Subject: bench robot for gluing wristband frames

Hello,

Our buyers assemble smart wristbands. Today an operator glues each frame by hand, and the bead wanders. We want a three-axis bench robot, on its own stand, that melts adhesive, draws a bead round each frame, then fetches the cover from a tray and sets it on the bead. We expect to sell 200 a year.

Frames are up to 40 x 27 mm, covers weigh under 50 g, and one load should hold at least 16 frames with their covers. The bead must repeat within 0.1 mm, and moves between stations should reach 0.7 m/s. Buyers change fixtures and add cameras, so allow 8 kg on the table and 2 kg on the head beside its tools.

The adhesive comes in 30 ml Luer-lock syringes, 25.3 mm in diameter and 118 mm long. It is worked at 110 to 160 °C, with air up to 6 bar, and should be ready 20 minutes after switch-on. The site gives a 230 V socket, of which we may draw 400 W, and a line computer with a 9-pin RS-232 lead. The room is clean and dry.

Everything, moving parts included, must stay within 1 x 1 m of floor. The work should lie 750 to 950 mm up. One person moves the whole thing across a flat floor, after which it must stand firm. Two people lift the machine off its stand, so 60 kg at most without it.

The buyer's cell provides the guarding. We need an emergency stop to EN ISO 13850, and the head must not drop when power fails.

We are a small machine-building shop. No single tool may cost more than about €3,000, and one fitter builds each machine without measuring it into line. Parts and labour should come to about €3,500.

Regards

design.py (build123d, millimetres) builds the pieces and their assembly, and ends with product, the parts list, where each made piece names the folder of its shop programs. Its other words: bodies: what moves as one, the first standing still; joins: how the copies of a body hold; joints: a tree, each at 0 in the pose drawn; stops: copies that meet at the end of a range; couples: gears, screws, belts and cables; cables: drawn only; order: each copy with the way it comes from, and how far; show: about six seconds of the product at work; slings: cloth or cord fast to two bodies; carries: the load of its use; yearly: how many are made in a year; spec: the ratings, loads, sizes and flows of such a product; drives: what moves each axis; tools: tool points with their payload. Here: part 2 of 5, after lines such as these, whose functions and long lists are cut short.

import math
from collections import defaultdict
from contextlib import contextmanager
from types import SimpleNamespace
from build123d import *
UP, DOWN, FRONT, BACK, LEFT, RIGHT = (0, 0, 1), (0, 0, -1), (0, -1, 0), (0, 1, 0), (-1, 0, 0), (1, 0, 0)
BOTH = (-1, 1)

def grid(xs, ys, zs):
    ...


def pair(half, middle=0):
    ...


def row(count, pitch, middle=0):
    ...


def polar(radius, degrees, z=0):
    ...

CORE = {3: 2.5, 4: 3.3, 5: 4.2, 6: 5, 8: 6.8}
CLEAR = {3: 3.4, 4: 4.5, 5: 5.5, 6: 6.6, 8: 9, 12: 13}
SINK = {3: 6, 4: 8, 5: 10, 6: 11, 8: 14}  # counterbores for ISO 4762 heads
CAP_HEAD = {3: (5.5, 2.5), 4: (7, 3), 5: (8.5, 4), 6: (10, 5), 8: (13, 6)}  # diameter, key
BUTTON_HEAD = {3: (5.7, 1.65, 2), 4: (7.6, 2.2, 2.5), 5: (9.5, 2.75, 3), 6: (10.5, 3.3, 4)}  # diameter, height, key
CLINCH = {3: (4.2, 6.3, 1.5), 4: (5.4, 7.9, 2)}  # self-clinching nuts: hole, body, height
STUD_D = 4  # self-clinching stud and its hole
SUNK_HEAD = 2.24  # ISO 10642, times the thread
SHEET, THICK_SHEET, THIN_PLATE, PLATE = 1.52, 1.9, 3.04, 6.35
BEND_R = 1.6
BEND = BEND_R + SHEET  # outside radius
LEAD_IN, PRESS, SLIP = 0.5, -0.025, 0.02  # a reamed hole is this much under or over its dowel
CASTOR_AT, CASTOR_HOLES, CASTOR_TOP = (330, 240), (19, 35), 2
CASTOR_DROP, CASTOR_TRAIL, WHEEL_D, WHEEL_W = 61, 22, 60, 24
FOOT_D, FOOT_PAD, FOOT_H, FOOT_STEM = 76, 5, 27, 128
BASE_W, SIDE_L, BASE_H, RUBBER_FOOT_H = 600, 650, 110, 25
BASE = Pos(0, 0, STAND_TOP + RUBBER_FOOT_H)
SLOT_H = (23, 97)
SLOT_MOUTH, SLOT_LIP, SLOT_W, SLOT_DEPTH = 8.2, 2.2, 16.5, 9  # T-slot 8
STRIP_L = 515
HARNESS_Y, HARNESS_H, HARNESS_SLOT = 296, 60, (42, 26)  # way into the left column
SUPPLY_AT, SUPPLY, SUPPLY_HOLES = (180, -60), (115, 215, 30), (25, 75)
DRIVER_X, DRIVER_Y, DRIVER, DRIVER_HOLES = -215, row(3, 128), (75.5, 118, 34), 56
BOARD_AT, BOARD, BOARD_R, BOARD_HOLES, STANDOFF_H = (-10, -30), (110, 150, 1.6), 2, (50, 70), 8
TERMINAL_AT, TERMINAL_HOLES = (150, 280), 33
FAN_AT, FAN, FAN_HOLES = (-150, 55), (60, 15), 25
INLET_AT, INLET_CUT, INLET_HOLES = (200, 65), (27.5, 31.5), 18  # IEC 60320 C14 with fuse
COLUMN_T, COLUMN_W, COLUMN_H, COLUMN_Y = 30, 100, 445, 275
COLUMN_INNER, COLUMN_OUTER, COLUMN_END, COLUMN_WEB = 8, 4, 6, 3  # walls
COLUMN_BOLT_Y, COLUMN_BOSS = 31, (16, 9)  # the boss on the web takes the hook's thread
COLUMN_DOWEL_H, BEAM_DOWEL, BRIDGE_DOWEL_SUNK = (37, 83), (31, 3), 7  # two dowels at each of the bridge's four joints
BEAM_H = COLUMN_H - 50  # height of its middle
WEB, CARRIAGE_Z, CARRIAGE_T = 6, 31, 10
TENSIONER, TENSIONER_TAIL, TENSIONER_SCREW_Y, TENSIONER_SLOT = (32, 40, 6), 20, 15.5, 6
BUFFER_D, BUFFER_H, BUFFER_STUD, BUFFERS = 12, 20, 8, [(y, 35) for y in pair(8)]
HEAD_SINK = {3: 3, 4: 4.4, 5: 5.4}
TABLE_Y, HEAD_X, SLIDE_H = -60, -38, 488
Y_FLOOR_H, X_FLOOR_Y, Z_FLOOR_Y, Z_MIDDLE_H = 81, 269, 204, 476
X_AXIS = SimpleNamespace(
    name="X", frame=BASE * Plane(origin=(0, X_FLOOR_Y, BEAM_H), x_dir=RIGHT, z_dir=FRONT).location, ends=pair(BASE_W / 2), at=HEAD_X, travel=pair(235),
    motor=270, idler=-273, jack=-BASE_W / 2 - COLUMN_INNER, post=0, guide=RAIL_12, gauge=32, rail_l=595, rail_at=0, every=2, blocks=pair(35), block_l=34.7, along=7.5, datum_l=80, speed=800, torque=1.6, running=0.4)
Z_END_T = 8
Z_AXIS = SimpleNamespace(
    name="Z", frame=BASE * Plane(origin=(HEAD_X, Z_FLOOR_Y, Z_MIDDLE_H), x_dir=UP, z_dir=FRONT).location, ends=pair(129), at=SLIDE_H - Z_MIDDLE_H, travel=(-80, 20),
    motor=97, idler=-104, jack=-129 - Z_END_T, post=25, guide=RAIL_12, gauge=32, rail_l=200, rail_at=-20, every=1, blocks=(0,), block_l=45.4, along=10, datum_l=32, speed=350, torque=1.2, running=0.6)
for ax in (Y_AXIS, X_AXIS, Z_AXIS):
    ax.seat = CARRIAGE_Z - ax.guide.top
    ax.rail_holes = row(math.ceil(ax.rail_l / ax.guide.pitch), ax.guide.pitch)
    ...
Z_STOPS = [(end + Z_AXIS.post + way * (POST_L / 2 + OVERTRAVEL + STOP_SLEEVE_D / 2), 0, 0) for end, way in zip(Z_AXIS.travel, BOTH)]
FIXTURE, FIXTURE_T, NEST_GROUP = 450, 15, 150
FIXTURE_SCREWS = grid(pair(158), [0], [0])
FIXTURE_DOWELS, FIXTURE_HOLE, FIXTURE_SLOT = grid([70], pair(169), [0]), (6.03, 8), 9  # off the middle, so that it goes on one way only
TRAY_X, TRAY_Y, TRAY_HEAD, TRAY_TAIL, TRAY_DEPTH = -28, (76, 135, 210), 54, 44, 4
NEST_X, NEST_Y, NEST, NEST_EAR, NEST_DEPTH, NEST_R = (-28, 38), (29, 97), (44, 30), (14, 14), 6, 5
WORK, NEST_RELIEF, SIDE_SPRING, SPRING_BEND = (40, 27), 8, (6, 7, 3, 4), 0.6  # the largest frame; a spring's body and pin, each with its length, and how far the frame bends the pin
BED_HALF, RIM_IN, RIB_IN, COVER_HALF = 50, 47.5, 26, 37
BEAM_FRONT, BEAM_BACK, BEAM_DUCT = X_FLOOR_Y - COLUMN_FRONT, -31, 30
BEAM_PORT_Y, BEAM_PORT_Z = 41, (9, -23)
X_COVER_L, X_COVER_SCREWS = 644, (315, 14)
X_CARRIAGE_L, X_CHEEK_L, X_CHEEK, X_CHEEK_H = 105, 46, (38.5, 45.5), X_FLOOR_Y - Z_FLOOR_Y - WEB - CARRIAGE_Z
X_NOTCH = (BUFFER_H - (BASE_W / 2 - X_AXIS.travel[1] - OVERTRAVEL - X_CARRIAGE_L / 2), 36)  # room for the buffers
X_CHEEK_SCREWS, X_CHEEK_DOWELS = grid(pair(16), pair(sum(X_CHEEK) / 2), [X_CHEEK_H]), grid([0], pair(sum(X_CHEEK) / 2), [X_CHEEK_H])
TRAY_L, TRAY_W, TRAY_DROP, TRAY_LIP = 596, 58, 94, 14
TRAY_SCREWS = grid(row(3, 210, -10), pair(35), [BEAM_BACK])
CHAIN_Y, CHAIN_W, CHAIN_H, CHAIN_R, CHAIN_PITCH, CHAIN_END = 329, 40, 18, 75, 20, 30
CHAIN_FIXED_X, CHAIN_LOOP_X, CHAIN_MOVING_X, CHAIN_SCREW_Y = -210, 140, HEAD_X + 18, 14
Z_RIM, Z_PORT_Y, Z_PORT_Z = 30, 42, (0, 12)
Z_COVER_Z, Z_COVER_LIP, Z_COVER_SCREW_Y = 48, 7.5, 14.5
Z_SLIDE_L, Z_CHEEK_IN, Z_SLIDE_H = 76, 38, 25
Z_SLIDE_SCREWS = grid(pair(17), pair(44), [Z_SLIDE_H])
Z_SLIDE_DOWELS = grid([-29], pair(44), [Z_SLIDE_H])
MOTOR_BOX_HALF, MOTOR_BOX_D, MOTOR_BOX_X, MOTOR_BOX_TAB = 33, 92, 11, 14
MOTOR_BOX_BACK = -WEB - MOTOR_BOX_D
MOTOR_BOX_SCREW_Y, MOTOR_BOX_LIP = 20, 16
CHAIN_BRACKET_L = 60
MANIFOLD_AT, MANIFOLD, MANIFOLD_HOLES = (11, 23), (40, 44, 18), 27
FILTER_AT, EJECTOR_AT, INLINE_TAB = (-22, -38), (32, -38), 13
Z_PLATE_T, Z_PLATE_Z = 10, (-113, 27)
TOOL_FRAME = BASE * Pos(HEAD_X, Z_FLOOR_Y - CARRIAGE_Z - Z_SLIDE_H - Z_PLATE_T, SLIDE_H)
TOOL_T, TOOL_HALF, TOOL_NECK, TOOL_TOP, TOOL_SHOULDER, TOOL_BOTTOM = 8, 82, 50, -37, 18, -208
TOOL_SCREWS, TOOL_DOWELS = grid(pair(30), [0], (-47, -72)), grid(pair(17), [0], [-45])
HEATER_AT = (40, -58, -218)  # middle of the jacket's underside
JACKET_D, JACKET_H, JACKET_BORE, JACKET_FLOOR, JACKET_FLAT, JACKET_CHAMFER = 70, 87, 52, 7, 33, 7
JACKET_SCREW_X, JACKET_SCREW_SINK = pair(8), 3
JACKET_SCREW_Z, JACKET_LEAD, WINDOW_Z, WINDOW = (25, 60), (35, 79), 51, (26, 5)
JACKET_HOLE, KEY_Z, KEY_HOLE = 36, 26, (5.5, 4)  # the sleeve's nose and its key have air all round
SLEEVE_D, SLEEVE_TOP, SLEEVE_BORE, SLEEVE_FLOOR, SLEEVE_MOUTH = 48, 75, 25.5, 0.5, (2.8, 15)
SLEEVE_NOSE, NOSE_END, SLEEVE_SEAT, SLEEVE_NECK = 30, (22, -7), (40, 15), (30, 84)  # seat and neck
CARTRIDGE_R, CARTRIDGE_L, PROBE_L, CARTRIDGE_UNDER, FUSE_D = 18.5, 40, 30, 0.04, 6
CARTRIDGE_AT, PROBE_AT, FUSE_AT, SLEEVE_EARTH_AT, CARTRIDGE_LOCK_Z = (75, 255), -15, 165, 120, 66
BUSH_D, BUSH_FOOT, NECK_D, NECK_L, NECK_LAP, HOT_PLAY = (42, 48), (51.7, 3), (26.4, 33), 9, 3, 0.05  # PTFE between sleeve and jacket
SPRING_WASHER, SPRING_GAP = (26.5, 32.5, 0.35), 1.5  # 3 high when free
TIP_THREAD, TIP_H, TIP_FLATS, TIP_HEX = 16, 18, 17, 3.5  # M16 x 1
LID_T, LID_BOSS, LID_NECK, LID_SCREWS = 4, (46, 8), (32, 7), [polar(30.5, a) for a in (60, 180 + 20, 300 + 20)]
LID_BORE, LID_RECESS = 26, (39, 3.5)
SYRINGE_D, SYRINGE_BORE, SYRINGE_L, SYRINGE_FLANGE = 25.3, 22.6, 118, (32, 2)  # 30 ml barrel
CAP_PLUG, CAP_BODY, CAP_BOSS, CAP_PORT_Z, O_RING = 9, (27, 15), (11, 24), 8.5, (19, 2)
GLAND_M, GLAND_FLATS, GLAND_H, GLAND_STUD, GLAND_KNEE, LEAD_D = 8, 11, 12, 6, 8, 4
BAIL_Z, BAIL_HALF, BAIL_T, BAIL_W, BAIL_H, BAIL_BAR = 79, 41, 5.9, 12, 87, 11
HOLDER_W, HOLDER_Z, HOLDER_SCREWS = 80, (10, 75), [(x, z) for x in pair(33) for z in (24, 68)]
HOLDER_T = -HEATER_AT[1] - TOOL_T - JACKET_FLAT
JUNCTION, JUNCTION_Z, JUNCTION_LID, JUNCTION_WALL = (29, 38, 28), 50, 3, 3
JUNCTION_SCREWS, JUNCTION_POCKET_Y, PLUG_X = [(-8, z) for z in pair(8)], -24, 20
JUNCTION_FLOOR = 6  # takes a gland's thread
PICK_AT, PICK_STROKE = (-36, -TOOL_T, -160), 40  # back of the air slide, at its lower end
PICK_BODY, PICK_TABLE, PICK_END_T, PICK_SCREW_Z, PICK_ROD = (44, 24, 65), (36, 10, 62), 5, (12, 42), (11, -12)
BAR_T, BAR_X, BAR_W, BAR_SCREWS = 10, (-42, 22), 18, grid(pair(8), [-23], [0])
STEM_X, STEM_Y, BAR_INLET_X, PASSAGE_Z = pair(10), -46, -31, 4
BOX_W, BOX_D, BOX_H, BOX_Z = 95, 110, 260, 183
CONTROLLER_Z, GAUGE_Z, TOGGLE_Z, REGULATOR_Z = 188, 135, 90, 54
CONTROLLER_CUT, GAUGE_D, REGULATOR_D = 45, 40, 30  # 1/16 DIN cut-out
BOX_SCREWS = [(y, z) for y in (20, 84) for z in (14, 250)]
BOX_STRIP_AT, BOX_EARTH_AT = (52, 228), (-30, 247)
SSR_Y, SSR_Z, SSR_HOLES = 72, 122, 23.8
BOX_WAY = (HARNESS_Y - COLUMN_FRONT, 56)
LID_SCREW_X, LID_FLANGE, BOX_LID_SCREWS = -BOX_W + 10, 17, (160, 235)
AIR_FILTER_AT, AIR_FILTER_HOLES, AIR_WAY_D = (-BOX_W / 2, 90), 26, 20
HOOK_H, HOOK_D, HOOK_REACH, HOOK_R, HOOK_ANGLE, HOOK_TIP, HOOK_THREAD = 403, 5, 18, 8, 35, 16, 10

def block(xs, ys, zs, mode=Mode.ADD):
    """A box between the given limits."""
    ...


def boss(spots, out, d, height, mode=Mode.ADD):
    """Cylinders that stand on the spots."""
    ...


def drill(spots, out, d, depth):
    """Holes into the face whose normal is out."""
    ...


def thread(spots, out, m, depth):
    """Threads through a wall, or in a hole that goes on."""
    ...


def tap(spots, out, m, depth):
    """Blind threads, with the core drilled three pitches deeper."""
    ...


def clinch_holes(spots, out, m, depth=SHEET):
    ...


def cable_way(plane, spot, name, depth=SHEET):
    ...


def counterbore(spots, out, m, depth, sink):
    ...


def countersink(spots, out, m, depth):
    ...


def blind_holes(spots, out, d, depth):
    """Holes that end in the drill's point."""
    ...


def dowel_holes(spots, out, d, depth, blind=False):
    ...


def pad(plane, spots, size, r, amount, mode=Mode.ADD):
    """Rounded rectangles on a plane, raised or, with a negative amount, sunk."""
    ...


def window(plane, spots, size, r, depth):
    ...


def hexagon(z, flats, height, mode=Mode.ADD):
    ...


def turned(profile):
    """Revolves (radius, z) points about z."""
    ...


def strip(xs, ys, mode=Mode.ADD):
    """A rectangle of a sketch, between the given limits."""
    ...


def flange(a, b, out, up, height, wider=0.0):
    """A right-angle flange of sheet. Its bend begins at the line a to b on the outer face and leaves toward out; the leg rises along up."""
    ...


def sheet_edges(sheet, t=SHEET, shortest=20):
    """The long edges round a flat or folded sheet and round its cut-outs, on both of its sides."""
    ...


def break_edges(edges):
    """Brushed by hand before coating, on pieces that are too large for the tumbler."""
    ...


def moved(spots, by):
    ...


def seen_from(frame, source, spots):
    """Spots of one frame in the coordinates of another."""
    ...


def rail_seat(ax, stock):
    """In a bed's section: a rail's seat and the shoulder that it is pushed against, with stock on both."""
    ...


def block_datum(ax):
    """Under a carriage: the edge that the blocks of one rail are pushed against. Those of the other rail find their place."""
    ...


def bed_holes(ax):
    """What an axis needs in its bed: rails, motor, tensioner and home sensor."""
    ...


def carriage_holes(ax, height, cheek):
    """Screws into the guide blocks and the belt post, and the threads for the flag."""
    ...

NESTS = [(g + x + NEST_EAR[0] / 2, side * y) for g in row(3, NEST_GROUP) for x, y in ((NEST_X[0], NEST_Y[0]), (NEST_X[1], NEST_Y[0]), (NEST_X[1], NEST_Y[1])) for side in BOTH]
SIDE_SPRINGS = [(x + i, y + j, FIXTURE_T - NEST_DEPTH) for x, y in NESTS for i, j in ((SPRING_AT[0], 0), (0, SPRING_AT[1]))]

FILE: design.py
def make_fixture():
    """Three groups across, mirrored front to back: a tray pocket and three nests, each with a finger notch."""
    with BuildPart() as fixture:
        pad(Plane.XY, [(0, 0)], (FIXTURE, FIXTURE), 3, FIXTURE_T)
        with BuildSketch(mode=Mode.PRIVATE) as tray:
            strip(pair(TRAY_HEAD / 2), TRAY_Y[:2])
            strip(pair(TRAY_TAIL / 2), TRAY_Y[::2])
            fillet(tray.vertices().filter_by(lambda v: v.Y != TRAY_Y[1]), NEST_R)
            fillet(tray.vertices().filter_by(lambda v: v.Y == TRAY_Y[1] and abs(v.X) == TRAY_HEAD / 2), NEST_R - 1)
        with BuildSketch(mode=Mode.PRIVATE) as nest:
            RectangleRounded(*NEST, NEST_R)
            with Locations((-NEST[0] / 2, 0)):
                SlotOverall(2 * NEST_EAR[0], NEST_EAR[1])
            with Locations(*((x, y) for x in pair((NEST[0] - NEST_R) / 2) for y in pair((NEST[1] - NEST_R) / 2))):
                Circle(NEST_RELIEF / 2)  # frees the corners, so that a square frame meets the walls
        with BuildSketch(Plane.XY.offset(FIXTURE_T)):
            with Locations(*(Location((g + TRAY_X, 0), turn) for g in row(3, NEST_GROUP) for turn in (0, 180))):
                add(tray.sketch)
        extrude(amount=-TRAY_DEPTH, mode=Mode.SUBTRACT)
        with BuildSketch(Plane.XY.offset(FIXTURE_T)):
            with Locations(*NESTS):
                add(nest.sketch)
        extrude(amount=-NEST_DEPTH, mode=Mode.SUBTRACT)
        drill([(x, y, FIXTURE_T) for x, y, _ in SIDE_SPRINGS], UP, SIDE_SPRING[0] + PRESS, NEST_DEPTH + SIDE_SPRING[1])
        drill(FIXTURE_SCREWS, DOWN, CLEAR[6], FIXTURE_T)
        hole, slot = FIXTURE_DOWELS  # the slot lets the laminate swell
        dowel_holes([hole], DOWN, *FIXTURE_HOLE)
        window(Plane(origin=slot, x_dir=RIGHT, z_dir=DOWN), [(0, 0)], (FIXTURE_HOLE[0], FIXTURE_SLOT), FIXTURE_HOLE[0] / 2, FIXTURE_HOLE[1])
    return fixture.part


# ================================================================ columns and X axis
def column_section(hand):
    """Across x and y, from the middle of the inner face."""
    with BuildSketch() as section:
        with Locations((hand * COLUMN_T / 2, 0)):
            RectangleRounded(COLUMN_T, COLUMN_W, 1.5)
        room = (COLUMN_T - COLUMN_INNER - COLUMN_OUTER, (COLUMN_W - COLUMN_WEB) / 2 - COLUMN_END)
        with Locations(*((hand * (COLUMN_INNER + room[0] / 2), y) for y in pair((room[1] + COLUMN_WEB) / 2))):
            RectangleRounded(*room, 2, mode=Mode.SUBTRACT)
        strip((hand * (COLUMN_T - COLUMN_BOSS[0]), hand * COLUMN_T), pair(COLUMN_BOSS[1] / 2))
        with Locations(*((x, y) for x in (0, hand * COLUMN_T) for y in pair(41) + pair(22))):
            Rectangle(1.2, 1.5, mode=Mode.SUBTRACT)
    return section.sketch


def column_frame(hand):
    return BASE * Pos(hand * BASE_W / 2, COLUMN_Y, 0)


def on_column(spots):
    """Places in the beam's section, as they lie on a column."""
    return [(X_FLOOR_Y - z - COLUMN_Y, BEAM_H + y) for y, z in spots]


COLUMN_BOLTS = [(y, z) for y in pair(COLUMN_BOLT_Y) for z in SLOT_H]
BEAM_BOLTS = on_column((y, z) for z in BEAM_PORT_Z for y in pair(BEAM_PORT_Y))
BOX_UNIT_SCREWS = [(SSR_Y, z) for z in pair(SSR_HOLES, SSR_Z)] + [(y, BOX_STRIP_AT[1]) for y in pair(TERMINAL_HOLES, BOX_STRIP_AT[0])]
BOX_ON_COLUMN = BOX_SCREWS + BOX_UNIT_SCREWS
(X_JACK,), X_BUFFERS = on_column([(0, TENSIONER[2] / 2)]), on_column(BUFFERS)
COLUMN_DOWELS, BEAM_DOWELS = list(zip(pair(COLUMN_BOLT_Y), COLUMN_DOWEL_H)), [(y, BEAM_DOWEL[1]) for y in pair(BEAM_DOWEL[0])]
BRIDGE_DOWELS = [(0, y, z) for y, z in COLUMN_DOWELS + on_column(BEAM_DOWELS)]


def column(hand):
    inward, outward, inner, outer = (-hand, 0, 0), (hand, 0, 0), Plane.YZ, Plane.YZ.offset(COLUMN_OUTER - COLUMN_T)
    bolts = [(8, COLUMN_BOLTS), (6, BEAM_BOLTS)] + [(3, [X_JACK])] * (hand < 0)
    with BuildPart() as post:
        with BuildSketch():
            add(column_section(hand))
        extrude(amount=COLUMN_H)
        break_edges(post.faces().filter_by(Plane.XY).edges())
        for m, spots in bolts:  # the heads pass the outer wall and bear on the inner one
            drill([(0, y, z) for y, z in spots], inward, CLEAR[m], COLUMN_INNER)
            drill([(hand * COLUMN_T, y, z) for y, z in spots], outward, SINK[m], COLUMN_OUTER)
        break_edges([e for e in post.edges().filter_by(GeomType.CIRCLE) if abs(e.arc_center.X - hand * COLUMN_T) < 0.01])
        thread(grid([hand * (X_COVER_SCREWS[0] - BASE_W / 2)], [-COLUMN_W / 2], pair(X_COVER_SCREWS[1], BEAM_H)), FRONT, 4, COLUMN_END)
        thread([(0, y, z) for y, z in X_BUFFERS], inward, 4, COLUMN_INNER + 2)
        dowel_holes(BRIDGE_DOWELS, inward, 6 + PRESS, COLUMN_INNER)
        if hand < 0:  # ways from the base, to the beam and to the control box
            cable_way(inner, (HARNESS_Y - COLUMN_Y, HARNESS_H), "Column", COLUMN_INNER)
            window(inner, [(X_FLOOR_Y + WEB + 13 - COLUMN_Y, BEAM_H)], (20, 56), 8, COLUMN_INNER)
            cable_way(outer, (HARNESS_Y - COLUMN_Y, BOX_Z + BOX_WAY[1]), "Box", COLUMN_OUTER)
            thread([(-COLUMN_T, y - COLUMN_W / 2, BOX_Z + z) for y, z in BOX_ON_COLUMN], outward, 4, COLUMN_OUTER)
        else:
            tap([(COLUMN_T, 0, HOOK_H)], outward, HOOK_D, HOOK_THREAD + 2)
    return post.part


def make_right_column():
    return column(1)


def make_left_column():
    return column(-1)


def x_beam_section(stock=0.0):
    with BuildSketch() as section:
        strip((0, BED_HALF), (-WEB, 0))
        strip((RIB_IN, BED_HALF), (0, X_AXIS.seat - 1))
        rail_seat(X_AXIS, stock)
        strip((RIM_IN, BED_HALF), (0, BEAM_FRONT))
        strip((BEAM_DUCT, BED_HALF), (BEAM_BACK, 0))
        with Locations(((BEAM_DUCT + BED_HALF) / 2, -9)):
            RectangleRounded(14, 16, 2, mode=Mode.SUBTRACT)
        with Locations(*((BEAM_PORT_Y, z) for z in BEAM_PORT_Z)):
            Circle(CORE[6] / 2, mode=Mode.SUBTRACT)
        mirror(about=Plane.YZ)
    return section.sketch


def make_x_beam():
    with BuildPart() as beam:
        with BuildSketch(Plane.YZ):
            add(x_beam_section())
        extrude(amount=BASE_W / 2, both=True)
        bed_holes(X_AXIS)
        tap(TRAY_SCREWS, DOWN, 4, 8)
        for way in BOTH:
            thread(grid([way * BASE_W / 2], pair(BEAM_PORT_Y), BEAM_PORT_Z), (way, 0, 0), 6, 15)
            dowel_holes([(way * BASE_W / 2, y, z) for y, z in BEAM_DOWELS], (way, 0, 0), 6 + SLIP, BRIDGE_DOWEL_SUNK + 1, blind=True)
    return beam.part


def make_x_cover():
    with BuildPart() as cover:
        pad(Plane.XY, [(0, 0)], (X_COVER_L, 2 * COVER_HALF), 1.5, THIN_PLATE)
        drill(grid(*map(pair, X_COVER_SCREWS), [0]), DOWN, CLEAR[4], THIN_PLATE)
        break_edges(sheet_edges(cover, THIN_PLATE))
    return cover.part


def make_x_carriage():
    with BuildPart() as carriage:
        block(pair(X_CARRIAGE_L / 2), pair(X_CHEEK[1] + 0.5), (0, CARRIAGE_T))
        for side in BOTH:
            block(pair(X_CHEEK_L / 2), [side * y for y in X_CHEEK], (CARRIAGE_T, X_CHEEK_H))
        pad(Plane.XY, [(x, 0) for x in pair(X_CARRIAGE_L / 2)], (2 * X_NOTCH[0], X_NOTCH[1]), 5, CARRIAGE_T, Mode.SUBTRACT)
        block_datum(X_AXIS)
        carriage_holes(X_AXIS, X_CHEEK_H, (X_CHEEK[0], X_CHEEK_L / 2))
        tap(X_CHEEK_SCREWS, UP, 4, 12)
        dowel_holes(X_CHEEK_DOWELS, UP, 3 + PRESS, 7.5)
    return carriage.part


CHAIN_Z = X_FLOOR_Y - CHAIN_Y  # the chain's middle plane, in the beam's frame
TRAY_WAY_X, SHELF_WAY_X = -262, CHAIN_FIXED_X - CHAIN_END - 27
TRAY_CHAIN_SCREWS = grid([CHAIN_FIXED_X - CHAIN_END / 2], [BED_HALF], pair(CHAIN_SCREW_Y, CHAIN_Z))


def make_chain_tray():
    """Closes the duct in the back of the beam and carries the chain's lower run."""
    x0, x1 = pair(TRAY_L / 2)
    with BuildPart() as tray:
        block((x0, x1), (BED_HALF - TRAY_DROP, BED_HALF - BEND), (BEAM_BACK - SHEET, BEAM_BACK))
        flange((x0, BED_HALF - BEND, BEAM_BACK), (x1, BED_HALF - BEND, BEAM_BACK), BACK, DOWN, TRAY_W - BEND)
        flange((x0, BED_HALF, BEAM_BACK - TRAY_W + BEND), (x1, BED_HALF, BEAM_BACK - TRAY_W + BEND), DOWN, FRONT, TRAY_LIP)
        block((X_AXIS.motor - 32, x1), (-BED_HALF, 31), (BEAM_BACK - SHEET, BEAM_BACK), Mode.SUBTRACT)
        drill(TRAY_SCREWS, UP, CLEAR[4], SHEET)
        cable_way(Plane.XY.offset(BEAM_BACK), (TRAY_WAY_X, 0), "Tray")
        cable_way(Plane.XZ.offset(-BED_HALF + SHEET), (SHELF_WAY_X, CHAIN_Z), "Shelf")
        clinch_holes(TRAY_CHAIN_SCREWS, BACK, 3)
        break_edges(sheet_edges(tray))
    return tray.part


# ================================================================ Z axis
def z_bed_section(stock=0.0):
    with BuildSketch() as section:
        strip((0, BED_HALF), (-WEB, 0))
        strip((RIB_IN, BED_HALF), (0, Z_AXIS.seat - 1))
        rail_seat(Z_AXIS, stock)
        strip((RIM_IN, BED_HALF), (0, Z_RIM))
        with Locations(*((Z_PORT_Y, z) for z in Z_PORT_Z)):
            Circle(CORE[4] / 2, mode=Mode.SUBTRACT)
        with Locations((BED_HALF, 4), (BED_HALF, 20)):
            Rectangle(1.2, 1.5, mode=Mode.SUBTRACT)
        mirror(about=Plane.YZ)
    return section.sketch


Z_BED_SCREWS, Z_BED_DOWELS = (moved(seen_from(Z_AXIS.frame, X_AXIS.carriage, s), (0, 0, WEB)) for s in (X_CHEEK_SCREWS, X_CHEEK_DOWELS))
MOTOR_BOX_FOOT_SCREWS = grid([MOTOR_BOX_X - MOTOR_BOX_TAB + 4.5], pair(MOTOR_BOX_SCREW_Y), [-WEB])
MOTOR_WAY_X = MOTOR_BOX_X + 32
MOTOR_LID_SCREWS = grid(pair(42, 70), [MOTOR_BOX_HALF], [MOTOR_BOX_BACK + 10])
MOTOR_BOX_TOP_SCREWS = grid([Z_AXIS.ends[1] + Z_END_T / 2], pair(MOTOR_BOX_SCREW_Y), [MOTOR_BOX_BACK])


def make_z_bed():
    with BuildPart() as bed:
        with BuildSketch(Plane.YZ):
            add(z_bed_section())
        extrude(amount=Z_AXIS.ends[1], both=True)
        bed_holes(Z_AXIS)
        thread(Z_STOPS, UP, 5, WEB)
        countersink(Z_BED_SCREWS, UP, 4, WEB)
        dowel_holes(moved(Z_BED_DOWELS, (0, 0, -WEB)), DOWN, 3 + SLIP, WEB)
        thread(MOTOR_BOX_FOOT_SCREWS, DOWN, 3, WEB)
        for end, way in zip(Z_AXIS.ends, BOTH):
            thread(grid([end], pair(Z_PORT_Y), Z_PORT_Z), (way, 0, 0), 4, 11)
    return bed.part


def z_end_plate():
    """The part that the two end plates share, with its outer face at z = 0 and the cover's seat toward -y."""
    pad(Plane.XY, [(0, (WEB - Z_COVER_Z) / 2)], (2 * BED_HALF, WEB + Z_COVER_Z), 1.5, -Z_END_T)
    counterbore(grid(pair(Z_PORT_Y), [-z for z in Z_PORT_Z], [0]), UP, 4, Z_END_T, HEAD_SINK[4])
    tap(grid(pair(Z_COVER_SCREW_Y), [-Z_COVER_Z], [-Z_END_T / 2]), FRONT, 3, 8)


def make_z_bottom_plate():
    with BuildPart() as plate:
        z_end_plate()
        drill([(0, -TENSIONER[2] / 2, 0)], UP, CLEAR[3], Z_END_T)
    return plate.part


MANIFOLD_SCREWS = grid([MANIFOLD_AT[0]], pair(MANIFOLD_HOLES, MANIFOLD_AT[1]), [0])
INLINE_SCREWS = [(x, y + INLINE_TAB, 0) for x, y in (FILTER_AT, EJECTOR_AT)]


def make_z_top_plate():
    back = -MOTOR_BOX_BACK - SHEET
    with BuildPart() as plate:
        z_end_plate()
        block(pair(MOTOR_BOX_HALF), (WEB, back), (-Z_END_T, 0))
        fillet(plate.edges().filter_by(Axis.Z).filter_by(lambda e: abs(e.center().Y - WEB) < 0.01 and abs(abs(e.center().X) - MOTOR_BOX_HALF) < 0.01), 5)
        tap(grid(pair(MOTOR_BOX_SCREW_Y), [back], [-Z_END_T / 2]), BACK, 3, 9)
        thread(MANIFOLD_SCREWS, UP, 4, Z_END_T)
        thread(INLINE_SCREWS, UP, 3, Z_END_T)
    return plate.part


def make_z_cover():
    x, y, z = Z_AXIS.ends[1], COVER_HALF - BEND, Z_COVER_Z + SHEET
    with BuildPart() as cover:
        block(pair(x + Z_END_T), pair(y - 2), (Z_COVER_Z, z))
        block(pair(x - 0.5), pair(y), (Z_COVER_Z, z))
        for side in BOTH:
            flange((0.5 - x, side * y, z), (x - 0.5, side * y, z), (0, side, 0), DOWN, Z_COVER_LIP)
        drill(grid(pair(x + Z_END_T / 2), pair(Z_COVER_SCREW_Y), [z]), UP, CLEAR[3], SHEET)
        break_edges(sheet_edges(cover))
    return cover.part


def make_z_slide():
    with BuildPart() as slide:
        block(pair(Z_SLIDE_L / 2), pair(BED_HALF), (0, Z_SLIDE_H))
        block(pair(Z_SLIDE_L / 2), pair(Z_CHEEK_IN), (CARRIAGE_T, Z_SLIDE_H), Mode.SUBTRACT)
        block_datum(Z_AXIS)
        carriage_holes(Z_AXIS, Z_SLIDE_H, (Z_CHEEK_IN, Z_SLIDE_L / 2))
        tap(Z_SLIDE_SCREWS, UP, 4, 12)
        dowel_holes(Z_SLIDE_DOWELS, UP, 3 + PRESS, 7.5)
    return slide.part


def make_motor_box():
    """Back, right side, floor and a lip for the lid; the back rises over the top plate's end, and a tab of the floor lies on the bed."""
    x0, x1, y, z = MOTOR_BOX_X + BEND, Z_AXIS.ends[1] - 0.3, MOTOR_BOX_HALF - BEND, MOTOR_BOX_BACK
    with BuildPart() as box:
        block((x0, x1), pair(y), (z, z + SHEET))
        block((x1, Z_AXIS.ends[1] + Z_END_T), pair(y - 2), (z, z + SHEET))
        for side, height in zip(BOTH, (MOTOR_BOX_D - 0.3, MOTOR_BOX_LIP)):
            flange((x0, side * y, z), (x1, side * y, z), (0, side, 0), UP, height)
        flange((x0, -y, z), (x0, y, z), LEFT, UP, MOTOR_BOX_D - BEND)
        flange((MOTOR_BOX_X + SHEET, -y, -WEB - BEND), (MOTOR_BOX_X + SHEET, y, -WEB - BEND), UP, LEFT, MOTOR_BOX_TAB + SHEET)
        drill(MOTOR_BOX_TOP_SCREWS, DOWN, CLEAR[3], SHEET)
        drill(MOTOR_BOX_FOOT_SCREWS, UP, CLEAR[3], SHEET)
        cable_way(Plane.XY.offset(z + SHEET), (MOTOR_WAY_X, 0), "Motor")  # cables from the chain
        clinch_holes(MOTOR_LID_SCREWS, BACK, 3)
    return box.part


def make_motor_lid():
    """The left side of the motor box."""
    xs, zs = (MOTOR_BOX_X, Z_AXIS.ends[1] - 0.3), (MOTOR_BOX_BACK, -WEB - 0.3)
    with BuildPart() as lid:
        pad(Plane.XZ.offset(-MOTOR_BOX_HALF), [(sum(xs) / 2, sum(zs) / 2)], (xs[1] - xs[0], zs[1] - zs[0]), 2, -SHEET)
        drill(MOTOR_LID_SCREWS, FRONT, CLEAR[3], SHEET)
    return lid.part


CHAIN_SHELF = COLUMN_H + 2 * CHAIN_R - Z_MIDDLE_H  # underside of the chain's upper run, along the Z axis
CHAIN_BRACKET_SCREWS = grid([CHAIN_SHELF], [HEAD_X - CHAIN_MOVING_X + CHAIN_END / 2], pair(CHAIN_SCREW_Y, Z_FLOOR_Y - CHAIN_Y))


def make_chain_bracket():
    x, y, z = CHAIN_SHELF - SHEET + BEND, CHAIN_BRACKET_L / 2, MOTOR_BOX_BACK
    with BuildPart() as bracket:
        block((x, Z_AXIS.ends[1] + Z_END_T + 1), pair(y), (z - SHEET, z))
        flange((x, -y, z), (x, y, z), LEFT, DOWN, 50)
        drill(MOTOR_BOX_TOP_SCREWS, UP, CLEAR[3], SHEET)
        clinch_holes(CHAIN_BRACKET_SCREWS, RIGHT, 3)
    return bracket.part


# ================================================================ tools
Z_PLATE_SCREWS, Z_PLATE_DOWELS = (moved(seen_from(TOOL_FRAME, Z_AXIS.carriage, s), (0, -Z_PLATE_T, 0)) for s in (Z_SLIDE_SCREWS, Z_SLIDE_DOWELS))


def make_z_plate():
    with BuildPart() as plate:
        pad(Plane.XZ, [(0, sum(Z_PLATE_Z) / 2)], (2 * BED_HALF, Z_PLATE_Z[1] - Z_PLATE_Z[0]), 1.5, -Z_PLATE_T)
        counterbore(Z_PLATE_SCREWS, FRONT, 4, Z_PLATE_T, HEAD_SINK[4])
        dowel_holes(moved(Z_PLATE_DOWELS, (0, Z_PLATE_T, 0)), BACK, 3 + SLIP, 7)
        thread(TOOL_SCREWS, FRONT, 5, Z_PLATE_T)
        dowel_holes(TOOL_DOWELS, FRONT, 3 + PRESS, 7.5)
    return plate.part


def on_heater(spots):
    """Places on the heater's holder, as they lie on the back of the tool plate."""
    return [(HEATER_AT[0] + x, 0, HEATER_AT[2] + z) for x, z in spots]


JACKET_SCREWS = on_heater((x, z) for x in JACKET_SCREW_X for z in JACKET_SCREW_Z)
PICK_SCREWS = [(PICK_AT[0], 0, PICK_AT[2] + z) for z in PICK_SCREW_Z]
CAMERA_SCREWS = grid(pair(7, -70), [0], (-80, -130))  # spare, for the buyer's camera


def make_tool_plate():
    shoulder = TOOL_TOP - TOOL_SHOULDER
    with BuildPart() as plate:
        with BuildSketch(Plane.XZ) as outline:
            Polygon((0, TOOL_BOTTOM), (TOOL_HALF + 2, TOOL_BOTTOM), (TOOL_HALF + 2, shoulder), (TOOL_NECK + TOOL_SHOULDER, shoulder), (TOOL_NECK, TOOL_TOP), (0, TOOL_TOP), align=None)
            mirror(about=Plane.YZ)
            fillet(outline.vertices().filter_by(lambda v: abs(v.X) > TOOL_HALF), 2)
            fillet(outline.vertices().filter_by(lambda v: abs(v.X) == TOOL_NECK + TOOL_SHOULDER), 8)
        extrude(amount=TOOL_T)
        countersink(moved(TOOL_SCREWS, (0, -TOOL_T, 0)), FRONT, 5, TOOL_T)
        thread(on_heater(HOLDER_SCREWS), BACK, 4, TOOL_T)
        thread(CAMERA_SCREWS, BACK, 5, TOOL_T)
        counterbore(JACKET_SCREWS, BACK, 4, TOOL_T, JACKET_SCREW_SINK)
        drill(PICK_SCREWS, BACK, CLEAR[4], TOOL_T)
        dowel_holes(TOOL_DOWELS, BACK, 3 + SLIP, TOOL_T)
    return plate.part


def make_heater_holder():
    """Keeps the jacket off the tool plate. y = 0 is its back."""
    with BuildPart() as holder:
        pad(Plane.XZ, [(0, sum(HOLDER_Z) / 2)], (HOLDER_W, HOLDER_Z[1] - HOLDER_Z[0]), 2, HOLDER_T)
        counterbore([(x, -HOLDER_T, z) for x, z in HOLDER_SCREWS], FRONT, 4, HOLDER_T, HEAD_SINK[4])
        drill(grid(JACKET_SCREW_X, [0], JACKET_SCREW_Z), BACK, CLEAR[4], HOLDER_T)
        tap([(HOLDER_W / 2, y, JUNCTION_Z + z) for y, z in JUNCTION_SCREWS], RIGHT, 3, 10)
    return holder.part


def jacket_profile():
    r, bore, hole = JACKET_D / 2, JACKET_BORE / 2, JACKET_HOLE / 2
    return [(hole, 0), (r - JACKET_CHAMFER, 0), (r, JACKET_CHAMFER), (r, JACKET_H), (bore + LEAD_IN, JACKET_H), (bore, JACKET_H - LEAD_IN), (bore, JACKET_FLOOR), (hole, JACKET_FLOOR)]


def make_heater_jacket():
    r = JACKET_D / 2
    with BuildPart() as jacket:
        turned(jacket_profile())
        block(pair(r), (JACKET_FLAT, r), (0, JACKET_H), Mode.SUBTRACT)
        thread(grid(JACKET_SCREW_X, [JACKET_FLAT], JACKET_SCREW_Z) + [(0, JACKET_FLAT, KEY_Z)], BACK, 4, 10)
        for side in BOTH:
            thread([(side * r, 0, BAIL_Z)], (side, 0, 0), 4, 11)
        window(Plane.XZ.offset(r), [(0, WINDOW_Z)], WINDOW, WINDOW[1] / 2, 16)
        thread([polar(r, *JACKET_LEAD)], polar(1, JACKET_LEAD[0]), GLAND_M, 11)
        tap(moved(LID_SCREWS, (0, 0, JACKET_H)), UP, 3, 8)
    return jacket.part


def lid_profile():
    """The outside from the top down, and the inside from the top down."""
    bore, r, spigot, neck, boss_r = LID_BORE / 2, JACKET_D / 2, JACKET_BORE / 2 - 0.1, NECK_D[1] / 2 + HOT_PLAY, LID_BOSS[0] / 2
    step, seat, (recess, roof) = LID_T + LID_BOSS[1], SLEEVE_NECK[1] + NECK_L + SPRING_GAP - JACKET_H, LID_RECESS
    top = step + LID_NECK[1]
    outside = [(LID_NECK[0] / 2, top), (LID_NECK[0] / 2, step), (boss_r - 1, step), (boss_r, step - 1), (boss_r, LID_T), (r - 1, LID_T), (r, LID_T - 1), (r, 0), (spigot, 0), (spigot, -1), (spigot - LEAD_IN, -1.5)]
    inside = [(bore + LEAD_IN, top), (bore, top - LEAD_IN), (bore, seat), (neck, seat), (neck, roof + LEAD_IN), (neck + LEAD_IN, roof), (recess / 2, roof), (recess / 2, -1.5)]
    return outside, inside


def make_jacket_lid():
    outside, inside = lid_profile()
    with BuildPart() as lid:
        turned(inside + outside[::-1])
        drill(LID_SCREWS, DOWN, CLEAR[3], LID_T)
    return lid.part


def neck_profile():
    bore, seat, r = NECK_D[0] / 2, SLEEVE_NECK[0] / 2 + HOT_PLAY, NECK_D[1] / 2
    return [(bore, NECK_L), (bore, 0), (seat, 0), (seat, -NECK_LAP), (r, -NECK_LAP), (r, NECK_L)]


def make_upper_insulator():
    """Sits over the sleeve's neck and centres it in the lid; a spring washer presses both down."""
    with BuildPart() as neck:
        turned(neck_profile())
    return neck.part


def on_seat(r):
    """The point at this radius of the 45 degree cone on which the sleeve stands."""
    return (r, SLEEVE_SEAT[1] + r - SLEEVE_SEAT[0] / 2)


def bush_profile():
    bore, r, foot, step = BUSH_D[0] / 2, BUSH_D[1] / 2, BUSH_FOOT[0] / 2, JACKET_FLOOR + BUSH_FOOT[1]
    rim = on_seat(r - 0.5)
    return [(bore, JACKET_FLOOR), (foot, JACKET_FLOOR), (foot, step), (r, step), (r, rim[1]), rim, on_seat(bore)]


def make_lower_insulator():
    """A thin tube that carries and centres the sleeve: with the sleeve at 160 C, the jacket stays under 110."""
    with BuildPart() as bush:
        turned(bush_profile())
    return bush.part

def sleeve_profile():
    """The outside from the nose up, and the inside from the mouth down."""
    r, nose, bore, (neck, top) = SLEEVE_D / 2, SLEEVE_NOSE / 2, SLEEVE_BORE / 2, SLEEVE_NECK
    flare = SLEEVE_MOUTH[0] * math.tan(math.radians(SLEEVE_MOUTH[1]))
    outside = [(NOSE_END[0] / 2, NOSE_END[1]), (nose, 0), (nose, SLEEVE_SEAT[1]), on_seat(SLEEVE_SEAT[0] / 2), on_seat(r), (r, SLEEVE_TOP), (neck / 2, SLEEVE_TOP), (neck / 2, top)]
    inside = [(bore + flare, top), (bore, top - SLEEVE_MOUTH[0]), (bore, SLEEVE_FLOOR), (TIP_THREAD / 2, SLEEVE_FLOOR), (TIP_THREAD / 2, NOSE_END[1])]
    return outside, inside


def make_heated_sleeve():
    """It stands between its two insulators, with an air gap all round, and reaches above a full charge."""
    outside, inside = sleeve_profile()
    with BuildPart() as sleeve:
        turned(outside + inside)
        blind_holes([polar(CARTRIDGE_R, a, SLEEVE_TOP) for a in CARTRIDGE_AT], UP, 6 + SLIP, CARTRIDGE_L)
        blind_holes([polar(CARTRIDGE_R, PROBE_AT, SLEEVE_TOP)], UP, 4 + SLIP, PROBE_L)
        blind_holes([polar(CARTRIDGE_R, FUSE_AT, SLEEVE_TOP)], UP, FUSE_D + 0.2, PROBE_L)
        tap([polar(CARTRIDGE_R, SLEEVE_EARTH_AT, SLEEVE_TOP)], UP, 3, 7)
        for a in (*CARTRIDGE_AT, PROBE_AT):  # a set screw holds each
            thread([polar(SLEEVE_D / 2, a, CARTRIDGE_LOCK_Z)], polar(1, a), 3, SLEEVE_D / 2 - CARTRIDGE_R - 1)
        blind_holes([(0, SLEEVE_D / 2, KEY_Z)], BACK, *KEY_HOLE)  # the key in the jacket takes a spanner's torque here
    return sleeve.part


TIP_RELIEF, TIP_BORES, TIP_OUTLET = 2, ((11.5, -8.5), (8.5, -13)), 2  # the bores take the Luer collar and the needle's hub


def tip_profile():
    r, root, seat, waist = TIP_THREAD / 2, TIP_THREAD / 2 - 0.8, NOSE_END[1], TIP_FLATS / 2 - 0.2
    (collar, collar_end), (hub, hub_end) = TIP_BORES
    return [(TIP_OUTLET / 2, -TIP_H), (3, -TIP_H), (waist, seat - TIP_HEX), (waist, seat), (root, seat), (root, seat + TIP_RELIEF), (r, seat + TIP_RELIEF), (r, -0.8), (root, 0),
            (collar / 2, 0), (collar / 2, collar_end), (hub / 2, collar_end), (hub / 2, hub_end), (TIP_OUTLET / 2, hub_end)]


def make_tip_block():
    """Keeps the needle hot down to its last three millimetres; a 17 mm spanner takes it off."""
    with BuildPart() as tip:
        hexagon(NOSE_END[1], TIP_FLATS, -TIP_HEX)
        Hole(TIP_BORES[0][0] / 2)
        turned(tip_profile())
    return tip.part


CAP_GROOVE = (-6.3, -3.65)


def cap_profile():
    plug, root, rim, body, top = SYRINGE_BORE / 2 - 0.1, O_RING[0] / 2 + 0.1, SYRINGE_FLANGE[0] / 2, CAP_BODY[0] / 2, CAP_BOSS[0] / 2
    return [(0, -CAP_PLUG), (plug - LEAD_IN, -CAP_PLUG), (plug, LEAD_IN - CAP_PLUG), (plug, CAP_GROOVE[0]), (root, CAP_GROOVE[0]), (root, CAP_GROOVE[1]), (plug, CAP_GROOVE[1]), (plug, 0), (rim, 0), (rim, 3),
            (body, 3), (body, CAP_BODY[1] - 1), (body - 1, CAP_BODY[1]), (top, CAP_BODY[1]), (top, CAP_BOSS[1] - 1), (top - 1, CAP_BOSS[1]), (0, CAP_BOSS[1])]


CAP_PORT_Y = 1 - CAP_BODY[0] / 2


def make_air_cap():
    with BuildPart() as cap:
        turned(cap_profile())
        drill([(0, 0, -CAP_PLUG)], DOWN, 5, CAP_PLUG + CAP_PORT_Z + 3)
        port = [(0, CAP_PORT_Y - 1, CAP_PORT_Z)]
        drill(port, FRONT, 10, 1)  # seat for the elbow's seal
        thread(port, FRONT, 5, 7)
        drill(port, FRONT, CORE[5], 1 - CAP_PORT_Y)
    return cap.part


def make_bail():
    """Swings on two shoulder screws at z = 0; its thumb screw holds the air cap in the syringe."""
    inner = BAIL_HALF - BAIL_T
    with BuildPart() as bail:
        with BuildSketch(Plane.XZ) as outline:
            strip(pair(BAIL_HALF), (-6, BAIL_H))
            strip(pair(inner), (-6, BAIL_H - BAIL_BAR), Mode.SUBTRACT)
            fillet(outline.vertices().filter_by(lambda v: v.Y == BAIL_H - BAIL_BAR), 3.3)
        extrude(amount=BAIL_W / 2, both=True)
        for side in BOTH:
            drill([(side * BAIL_HALF, 0, 0)], (side, 0, 0), 5.1, BAIL_T)
        thread([(0, 0, BAIL_H)], UP, 5, BAIL_BAR)
    return bail.part


def make_junction_box():
    """Holds the heater's socket. x = 0 lies on the holder's side, y = 0 on the tool plate's front."""
    length, width, height = JUNCTION
    with BuildPart() as box:
        pad(Plane.YZ, [(-width / 2, 0)], (width, height), 2, length)
        room = (height - 2 * JUNCTION_WALL, height - JUNCTION_WALL - JUNCTION_FLOOR)
        window(Plane.YZ.offset(length), [(JUNCTION_POCKET_Y, (JUNCTION_FLOOR - JUNCTION_WALL) / 2)], room, 3.5, length - JUNCTION_WALL)
        drill([(length, y, z) for y, z in JUNCTION_SCREWS], RIGHT, CLEAR[3], length)
        drill([(PLUG_X, JUNCTION_POCKET_Y, height / 2)], UP, 12, JUNCTION_WALL)
        thread([(PLUG_X, JUNCTION_POCKET_Y, -height / 2)], DOWN, GLAND_M, JUNCTION_FLOOR)
    return box.part


def make_junction_lid():
    with BuildPart() as lid:
        pad(Plane.YZ, [(-JUNCTION[1] / 2, 0)], JUNCTION[1:], 2, JUNCTION_LID)
        drill([(0, y, z) for y, z in JUNCTION_SCREWS], LEFT, CLEAR[3], JUNCTION_LID)
    return lid.part


def make_suction_bar():
    """A cross passage leads the vacuum from the inlet to both stems; set screws plug its mouths."""
    with BuildPart() as bar:
        with BuildSketch() as outline:
            strip(BAR_X, pair(BAR_W / 2, STEM_Y))
            strip(pair(PICK_TABLE[0] / 2), (STEM_Y, -12))
            fillet(outline.vertices().filter_by(lambda v: v.X == -PICK_TABLE[0] / 2 and v.Y == STEM_Y + BAR_W / 2), 5)
            fillet(outline.vertices().filter_by(lambda v: v.X == PICK_TABLE[0] / 2 and v.Y == STEM_Y + BAR_W / 2), 3.5)
        extrude(amount=BAR_T)
        drill(BAR_SCREWS, DOWN, CLEAR[4], BAR_T)
        thread(grid(STEM_X, [STEM_Y], [BAR_T]), UP, 8, BAR_T)
        tap([(BAR_INLET_X, STEM_Y, BAR_T)], UP, 5, 4.5)
        for end, out in zip(BAR_X, (LEFT, RIGHT)):
            thread([(end, STEM_Y, PASSAGE_Z)], out, 4, 6)
            drill([(end, STEM_Y, PASSAGE_Z)], out, CORE[4], abs(end - STEM_X[0]) - 1)
    return bar.part


# ================================================================ control box and pendant hook
BOX_LID_BACK, BOX_LID_FLOOR = grid([LID_SCREW_X], [BOX_D], BOX_LID_SCREWS), [(LID_SCREW_X, 36, 0)]
AIR_FILTER_SCREWS = grid([AIR_FILTER_AT[0]], [BOX_D], pair(AIR_FILTER_HOLES, AIR_FILTER_AT[1]))


def make_control_box():
    """A tray that lies with its floor on the column and is open to the left."""
    y0, y1, z0, z1, middle = BEND, BOX_D - BEND, BEND, BOX_H - BEND, -BOX_W / 2
    with BuildPart() as box:
        block((-SHEET, 0), (y0, y1), (z0, z1))
        for y, out in ((y0, FRONT), (y1, BACK)):
            flange((0, y, z0), (0, y, z1), out, LEFT, BOX_W, wider=2.8)
        for z, out in ((z0, DOWN), (z1, UP)):
            flange((0, y0, z), (0, y1, z), out, LEFT, BOX_W, wider=BEND_R - 0.6)
        window(Plane.XZ, [(middle, CONTROLLER_Z)], (CONTROLLER_CUT,) * 2, 0.5, SHEET)
        for z, d in ((GAUGE_Z, GAUGE_D + 0.4), (TOGGLE_Z, 6.3), (REGULATOR_Z, REGULATOR_D + 0.4)):
            drill([(middle, 0, z)], FRONT, d, SHEET)
        drill([(0, y, z) for y, z in BOX_ON_COLUMN], RIGHT, CLEAR[4], SHEET)
        cable_way(Plane.YZ, BOX_WAY, "Box")
        drill([(0, X_JACK[0] + COLUMN_W / 2, X_JACK[1] - BOX_Z)], RIGHT, 8, SHEET)  # a key reaches the X belt's jack screw here
        drill([(BOX_EARTH_AT[0], BOX_D, BOX_EARTH_AT[1])], BACK, CLEAR[4], SHEET)
        drill(BOX_LID_BACK, BACK, CLEAR[3], SHEET)
        drill(BOX_LID_FLOOR, DOWN, CLEAR[3], SHEET)
        clinch_holes(AIR_FILTER_SCREWS, BACK, 3)
        drill([(middle, BOX_D, AIR_FILTER_AT[1])], BACK, AIR_WAY_D, SHEET)
        break_edges(sheet_edges(box))
    return box.part


def make_control_box_lid():
    x, y1, z0 = -BOX_W, BOX_D - SHEET - BEND, SHEET + BEND
    with BuildPart() as lid:
        block((x, x + SHEET), (SHEET + 0.3, y1), (z0, BOX_H - SHEET - 0.3))
        flange((x, y1, z0), (x, y1, BOX_H - SHEET - 0.3), BACK, RIGHT, LID_FLANGE)
        flange((x, SHEET + 0.3, z0), (x, y1, z0), DOWN, RIGHT, LID_FLANGE)
        clinch_holes(moved(BOX_LID_BACK, (0, -SHEET, 0)), BACK, 3)
        clinch_holes(moved(BOX_LID_FLOOR, (0, 0, SHEET)), DOWN, 3)
        window(Plane.YZ.offset(x + SHEET), [(BOX_D / 2, z) for at in (40, 220) for z in row(4, 9, at)], (50, 4), 2, SHEET)
        break_edges(sheet_edges(lid))
    return lid.part


def make_pendant_hook():
    with BuildPart() as hook:
        with BuildLine(Plane.XZ) as path:
            shank = Line((-HOOK_THREAD, 0), (HOOK_REACH, 0))
            knee = JernArc(shank @ 1, shank % 1, HOOK_R, HOOK_ANGLE)
            Line(knee @ 1, knee @ 1 + knee % 1 * HOOK_TIP)
        with BuildSketch(Plane.YZ.offset(-HOOK_THREAD)):
            Circle(HOOK_D / 2)
        sweep(path=path.line)
    return hook.part


def make_motion_board():
    with BuildPart() as board:
        pad(Plane.XY, [(0, 0)], BOARD[:2], BOARD_R, BOARD[2])
        drill(grid(*map(pair, BOARD_HOLES), [0]), DOWN, 3.2, BOARD[2])
    return board.part


# ================================================================ standard parts
def make_screw(standard, m, length):
    """The head bears at z = 0 and the shank points down."""
    r, c = m / 2, 0.1 * m
    shank = [(0, -length), (r - c, -length), (r, c - length)]
    with BuildPart() as screw:
        if standard == "ISO4762":
            d, key = CAP_HEAD[m]
            turned(shank + [(r, 0), (d / 2, 0), (d / 2, m - c), (d / 2 - c, m), (0, m)])
            top = m
        elif standard == "ISO7380":
            d, top, key = BUTTON_HEAD[m]
            with BuildSketch(Plane.XZ):
                with BuildLine():
                    Polyline((0.65 * key, top), (0, top), *shank, (r, 0), (d / 2, 0), (d / 2, 0.15 * top))
                    RadiusArc((0.65 * key, top), (d / 2, 0.15 * top), 0.6 * d)
                make_face()
            revolve(axis=Axis.Z)
        elif standard == "ISO10642":
            top, key = 0, BUTTON_HEAD[m][2]
            turned(shank + [(r, r - SUNK_HEAD * r), (SUNK_HEAD * r, 0), (0, 0)])
        else:
            top, key = 0, m / 2
            turned(shank + [(r, 0), (0, 0)])
        hexagon(top, key, -0.35 * m, Mode.SUBTRACT)
    return screw.part


def make_nut(m, flats, height):
    with BuildPart() as nut:
        hexagon(0, flats, height)
        Hole(m / 2)
    return nut.part


def make_ring(bore, outside, height):
    with BuildPart() as ring:
        Cylinder(outside / 2, height, align=(Align.CENTER, Align.CENTER, Align.MIN))
        Hole(bore / 2)
    return ring.part


def make_clinch_nut(m):
    """Its body stands on z = 0, and its shank lies in the sheet."""
    hole, body, height = CLINCH[m]
    with BuildPart() as nut:
        turned([(m / 2, -0.9), (hole / 2, -0.9), (hole / 2, 0), (body / 2, 0), (body / 2, height), (m / 2, height)])
    return nut.part


def make_clinch_stud(length):
    """Its head lies flush with the sheet's far face, at z = 0."""
    with BuildPart() as pin:
        boss([(0, 0, 0)], UP, STUD_D, length)
        chamfer(pin.edges().sort_by(Axis.Z)[-1], 0.4)
    return pin.part


def make_dowel(d, length):
    with BuildPart() as dowel:
        Cylinder(d / 2, length, align=(Align.CENTER, Align.CENTER, Align.MIN))
        chamfer(dowel.edges().filter_by(GeomType.CIRCLE), 0.1 * d)
    return dowel.part


def make_shoulder_screw(shoulder, thread):
    """Shoulder of 5 with an M4 end; the shoulder seats at z = 0."""
    with BuildPart() as screw:
        turned([(0, -thread), (2, -thread), (2, 0), (2.5, 0), (2.5, shoulder), (4, shoulder), (4, shoulder + 3), (0, shoulder + 3)])
        hexagon(shoulder + 3, 2.5, -2, Mode.SUBTRACT)
    return screw.part


def make_o_ring():
    with BuildPart() as ring:
        Torus(sum(O_RING) / 2, O_RING[1] / 2)
    return ring.part


def make_t_nut():
    """For slot 8; z = 0 bears on the lips."""
    with BuildPart() as nut:
        block(pair(10), pair(8), (-5.5, 0))
        block(pair(10), pair(3.9), (0, 1.8))
        Hole(4)
    return nut.part


def make_rivet_nut():
    with BuildPart() as nut:
        turned([(3, -14), (4.5, -14), (4.5, 0), (6.5, 0), (6.5, 1.5), (3, 1.5)])
    return nut.part


def make_standoff(m, flats, height, stud_l, bore, depth):
    """A hexagon post with a stud below and a thread above."""
    with BuildPart() as post:
        hexagon(0, flats, height)
        boss([(0, 0, 0)], DOWN, m, stud_l)
        drill([(0, 0, height)], UP, bore, depth)
    return post.part


def make_spring_washer():
    (bore, outside, t), rise = SPRING_WASHER, SPRING_GAP + 0.2
    with BuildPart() as washer:
        with BuildSketch(Plane.XZ):
            with BuildLine():
                for z in (0, t):
                    ThreePointArc((-outside / 2, z), (0, rise - t + z), (outside / 2, z))
                for x in pair(outside / 2):
                    Line((x, 0), (x, t))
            make_face()
        extrude(amount=outside / 2, both=True)
        Cylinder(outside / 2 - 0.05, 4 * rise, mode=Mode.INTERSECT)
        Hole(bore / 2)
    return washer.part


def make_lead_gland():
    with BuildPart() as gland:
        boss([(0, 0, -GLAND_STUD)], UP, GLAND_M, GLAND_STUD + GLAND_H)
        for z, height in ((0, 3), (4, GLAND_H - 6)):  # body and cap nut
            hexagon(z, GLAND_FLATS, height)
        Hole(LEAD_D / 2)
    return gland.part


def make_elbow_gland():
    """Its outlet points along x."""
    with BuildPart() as gland:
        boss([(0, 0, -GLAND_STUD)], UP, GLAND_M, GLAND_STUD)
        boss([(0, 0, 0)], UP, GLAND_FLATS, GLAND_KNEE + GLAND_FLATS / 2)
        fillet(gland.edges().sort_by(Axis.Z)[-1], 2)
        boss([(0, 0, GLAND_KNEE)], RIGHT, GLAND_M, GLAND_H + 1)
        with BuildSketch(Plane.YZ.offset(GLAND_FLATS / 2 + 0.5)):
            with Locations((0, GLAND_KNEE)):
                RegularPolygon(GLAND_FLATS / 2, 6, major_radius=False)
        extrude(amount=GLAND_H - 6.5)
        drill([(GLAND_H + 1, 0, GLAND_KNEE)], RIGHT, LEAD_D, GLAND_H + 2)
        drill([(0, 0, -GLAND_STUD)], DOWN, LEAD_D + 1, GLAND_STUD + GLAND_KNEE + 2.5)
    return gland.part


TIE_EYE = 9.8


def make_cable_tie():
    with BuildPart() as tie:
        Cylinder(TIE_EYE / 2 + 1, 4.8)
        block((TIE_EYE / 2, TIE_EYE / 2 + 5.5), pair(3.5), pair(4))  # head
        Hole(TIE_EYE / 2)
    return tie.part


# ================================================================ bought for the stand and the base
def make_foot_pad():
    with BuildPart() as rubber:
        Cylinder(FOOT_D / 2 - 2, FOOT_PAD, align=(Align.CENTER, Align.CENTER, Align.MIN))
        fillet(rubber.edges().sort_by(Axis.Z)[0], 2)
    return rubber.part


def make_levelling_foot():
    r = FOOT_D / 2
    with BuildPart() as foot:
        turned([(0, FOOT_PAD), (r, FOOT_PAD), (r, FOOT_H - 6), (r - 9, FOOT_H - 1), (r - 22, FOOT_H + 2), (6, FOOT_H + 2), (6, FOOT_STEM), (0, FOOT_STEM)])
        fillet(foot.edges().filter_by(GeomType.CIRCLE).filter_by(lambda e: e.radius > r - 10 and e.center().Z > FOOT_PAD), 5)
        hexagon(FOOT_H + 2, 19, 16)
    return foot.part


def make_castor_fork():
    axle = (-CASTOR_TRAIL, -CASTOR_DROP)
    with BuildPart() as fork:
        pad(Plane.XY, [(0, 0)], [2 * h + 16 for h in CASTOR_HOLES], 6, -CASTOR_TOP)
        boss([(0, 0, -CASTOR_TOP)], DOWN, 52, 12.5)
        for side in BOTH:
            with BuildSketch(Plane.YZ.offset(side * (WHEEL_W / 2 + 0.5))):
                with BuildLine():
                    Polyline((axle[0] - 9, axle[1]), (-30, -14), (21, -14))
                    RadiusArc((21, -14), (axle[0] + 4, axle[1] - 9), 60)
                    RadiusArc((axle[0] + 4, axle[1] - 9), (axle[0] - 9, axle[1]), 9.5)
                make_face()
            extrude(amount=2.5, dir=(side, 0, 0))
            boss([(side * (WHEEL_W / 2 + 3), *axle)], (side, 0, 0), 14, 5)
        boss([(-WHEEL_W / 2 - 1, *axle)], RIGHT, 8, WHEEL_W + 2)
        drill(grid(*map(pair, CASTOR_HOLES), [0]), UP, CLEAR[6], CASTOR_TOP)
    return fork.part


def make_castor_wheel():
    with BuildPart() as wheel:
        Cylinder(WHEEL_D / 2, WHEEL_W)
        fillet(wheel.edges().filter_by(GeomType.CIRCLE), 5)
        Hole(4.1)
    return wheel.part


RUBBER_FOOT_GRIP = 10


def make_rubber_foot():
    with BuildPart() as foot:
        turned([(2.75, 0), (2.75, -RUBBER_FOOT_GRIP), (7, -RUBBER_FOOT_GRIP), (7, -RUBBER_FOOT_H), (16, -RUBBER_FOOT_H), (19, 0)])
    return foot.part


def make_slot_strip():
    """z = 0 is the face round the slot; its barbs lie behind the slot's lips."""
    half = SLOT_MOUTH / 2
    with BuildPart() as cover:
        with BuildSketch(Plane.YZ):
            Polygon((0, -1.4), (half - 1, -1.4), (half - 1, -4), (half, -4), (half + 0.5, -SLOT_LIP), (half, -SLOT_LIP), (half, -0.4), (0, -0.4), align=None)
            mirror(about=Plane.YZ)
        extrude(amount=STRIP_L)
    return cover.part


def make_power_supply():
    w, length, h = SUPPLY
    with BuildPart() as supply:
        block(pair(w / 2), pair(length / 2), (0, h))
        block(pair(w / 2 - 2), (length / 2 - 16, length / 2), (16, h), Mode.SUBTRACT)
        for x in row(10, 9.5):
            block(pair(0.6, x), (length / 2 - 16, length / 2 - 2), (16, 24))
        for r in (10, 16, 22, 28):
            with BuildSketch(Plane.XY.offset(h)):
                with Locations((15, -45)):
                    Circle(r)
                    Circle(r - 3.5, mode=Mode.SUBTRACT)
            extrude(amount=-1, mode=Mode.SUBTRACT)
        drill(grid(*map(pair, SUPPLY_HOLES), [0]), DOWN, 4, 3.5)
    return supply.part


DRIVER_EAR = 3.5


def make_stepper_driver():
    w, length, h = DRIVER
    with BuildPart() as driver:
        block(pair(w / 2), pair(length / 2 + 2), (0, DRIVER_EAR))
        block(pair(w / 2), pair(length / 2 - 8), (0, h))
        for x in row(7, 8, -8):
            block(pair(2.5, x), pair(length / 2), (DRIVER_EAR, 13), Mode.SUBTRACT)
        for y, size in ((27, 32), (-27, 32)):  # plugs: power and motor, signals
            block((w / 2, w / 2 + 10), pair(size / 2, y), (16, 30))
        drill(grid([0], pair(DRIVER_HOLES), [0]), DOWN, CLEAR[4], DRIVER_EAR)
    return driver.part


def make_flanged_unit(size, holes, ear, pins):
    """A relay or terminal strip with a screw ear at each end and a row of terminals on top."""
    with BuildPart() as unit:
        pad(Plane.XY, [(0, 0)], (2 * holes + 10, 14), 3, ear)
        block(pair(size[0] / 2), pair(size[1] / 2), (0, size[2]))
        for x in row(pins + 1, (size[0] - 1.2) / pins):
            block(pair(0.6, x), pair(size[1] / 2), (size[2], size[2] + 6))
        drill(grid(pair(holes), [0], [0]), DOWN, CLEAR[4], ear)
    return unit.part


RELAY, TERMINALS, HEATER_FUSE, HOLD_UP, SSR, EAR = (48, 34, 42), (54, 22, 12), (36, 22, 12), (50, 30, 28), (38, 45, 17), 3


def make_fan():
    size, t = FAN
    with BuildPart() as fan:
        pad(Plane.XY, [(0, 0)], (size, size), 4, t)
        Hole(size / 2 - 1.5)
        boss([(0, 0, 0)], UP, 25, t - 1)
        for k in range(4):
            with Locations(Location((0, 0, 1), 45 + 90 * k)):
                Box(size / 2, 3, 2, align=(Align.MIN, Align.CENTER, Align.CENTER))
        with PolarLocations(19.5, 7):
            with Locations(Location((0, 0, 8.5), (35, 0, 0))):
                Box(16, 13, 1)
        drill(grid(pair(FAN_HOLES), pair(FAN_HOLES), [0]), DOWN, 4, t)
    return fan.part


def make_mains_inlet():
    with BuildPart() as inlet:
        pad(Plane.XY, [(0, 0)], (2 * INLET_HOLES + 8, INLET_CUT[1] + 3), 5, 3)
        pad(Plane.XY, [(0, 0)], [v - 0.5 for v in INLET_CUT], 2, -22)
        window(Plane.XY.offset(3), [(0, 4)], (24, 16), 3, 17)
        window(Plane.XY.offset(3), [(0, -10.5)], (22, 7), 1, 0.6)
        for x, y in ((-7, 2), (7, 2), (0, 6)):
            block(pair(1, x), pair(2, y), (-14, -1))
        drill(grid(pair(INLET_HOLES), [0], [0]), DOWN, CLEAR[3], 3)
    return inlet.part
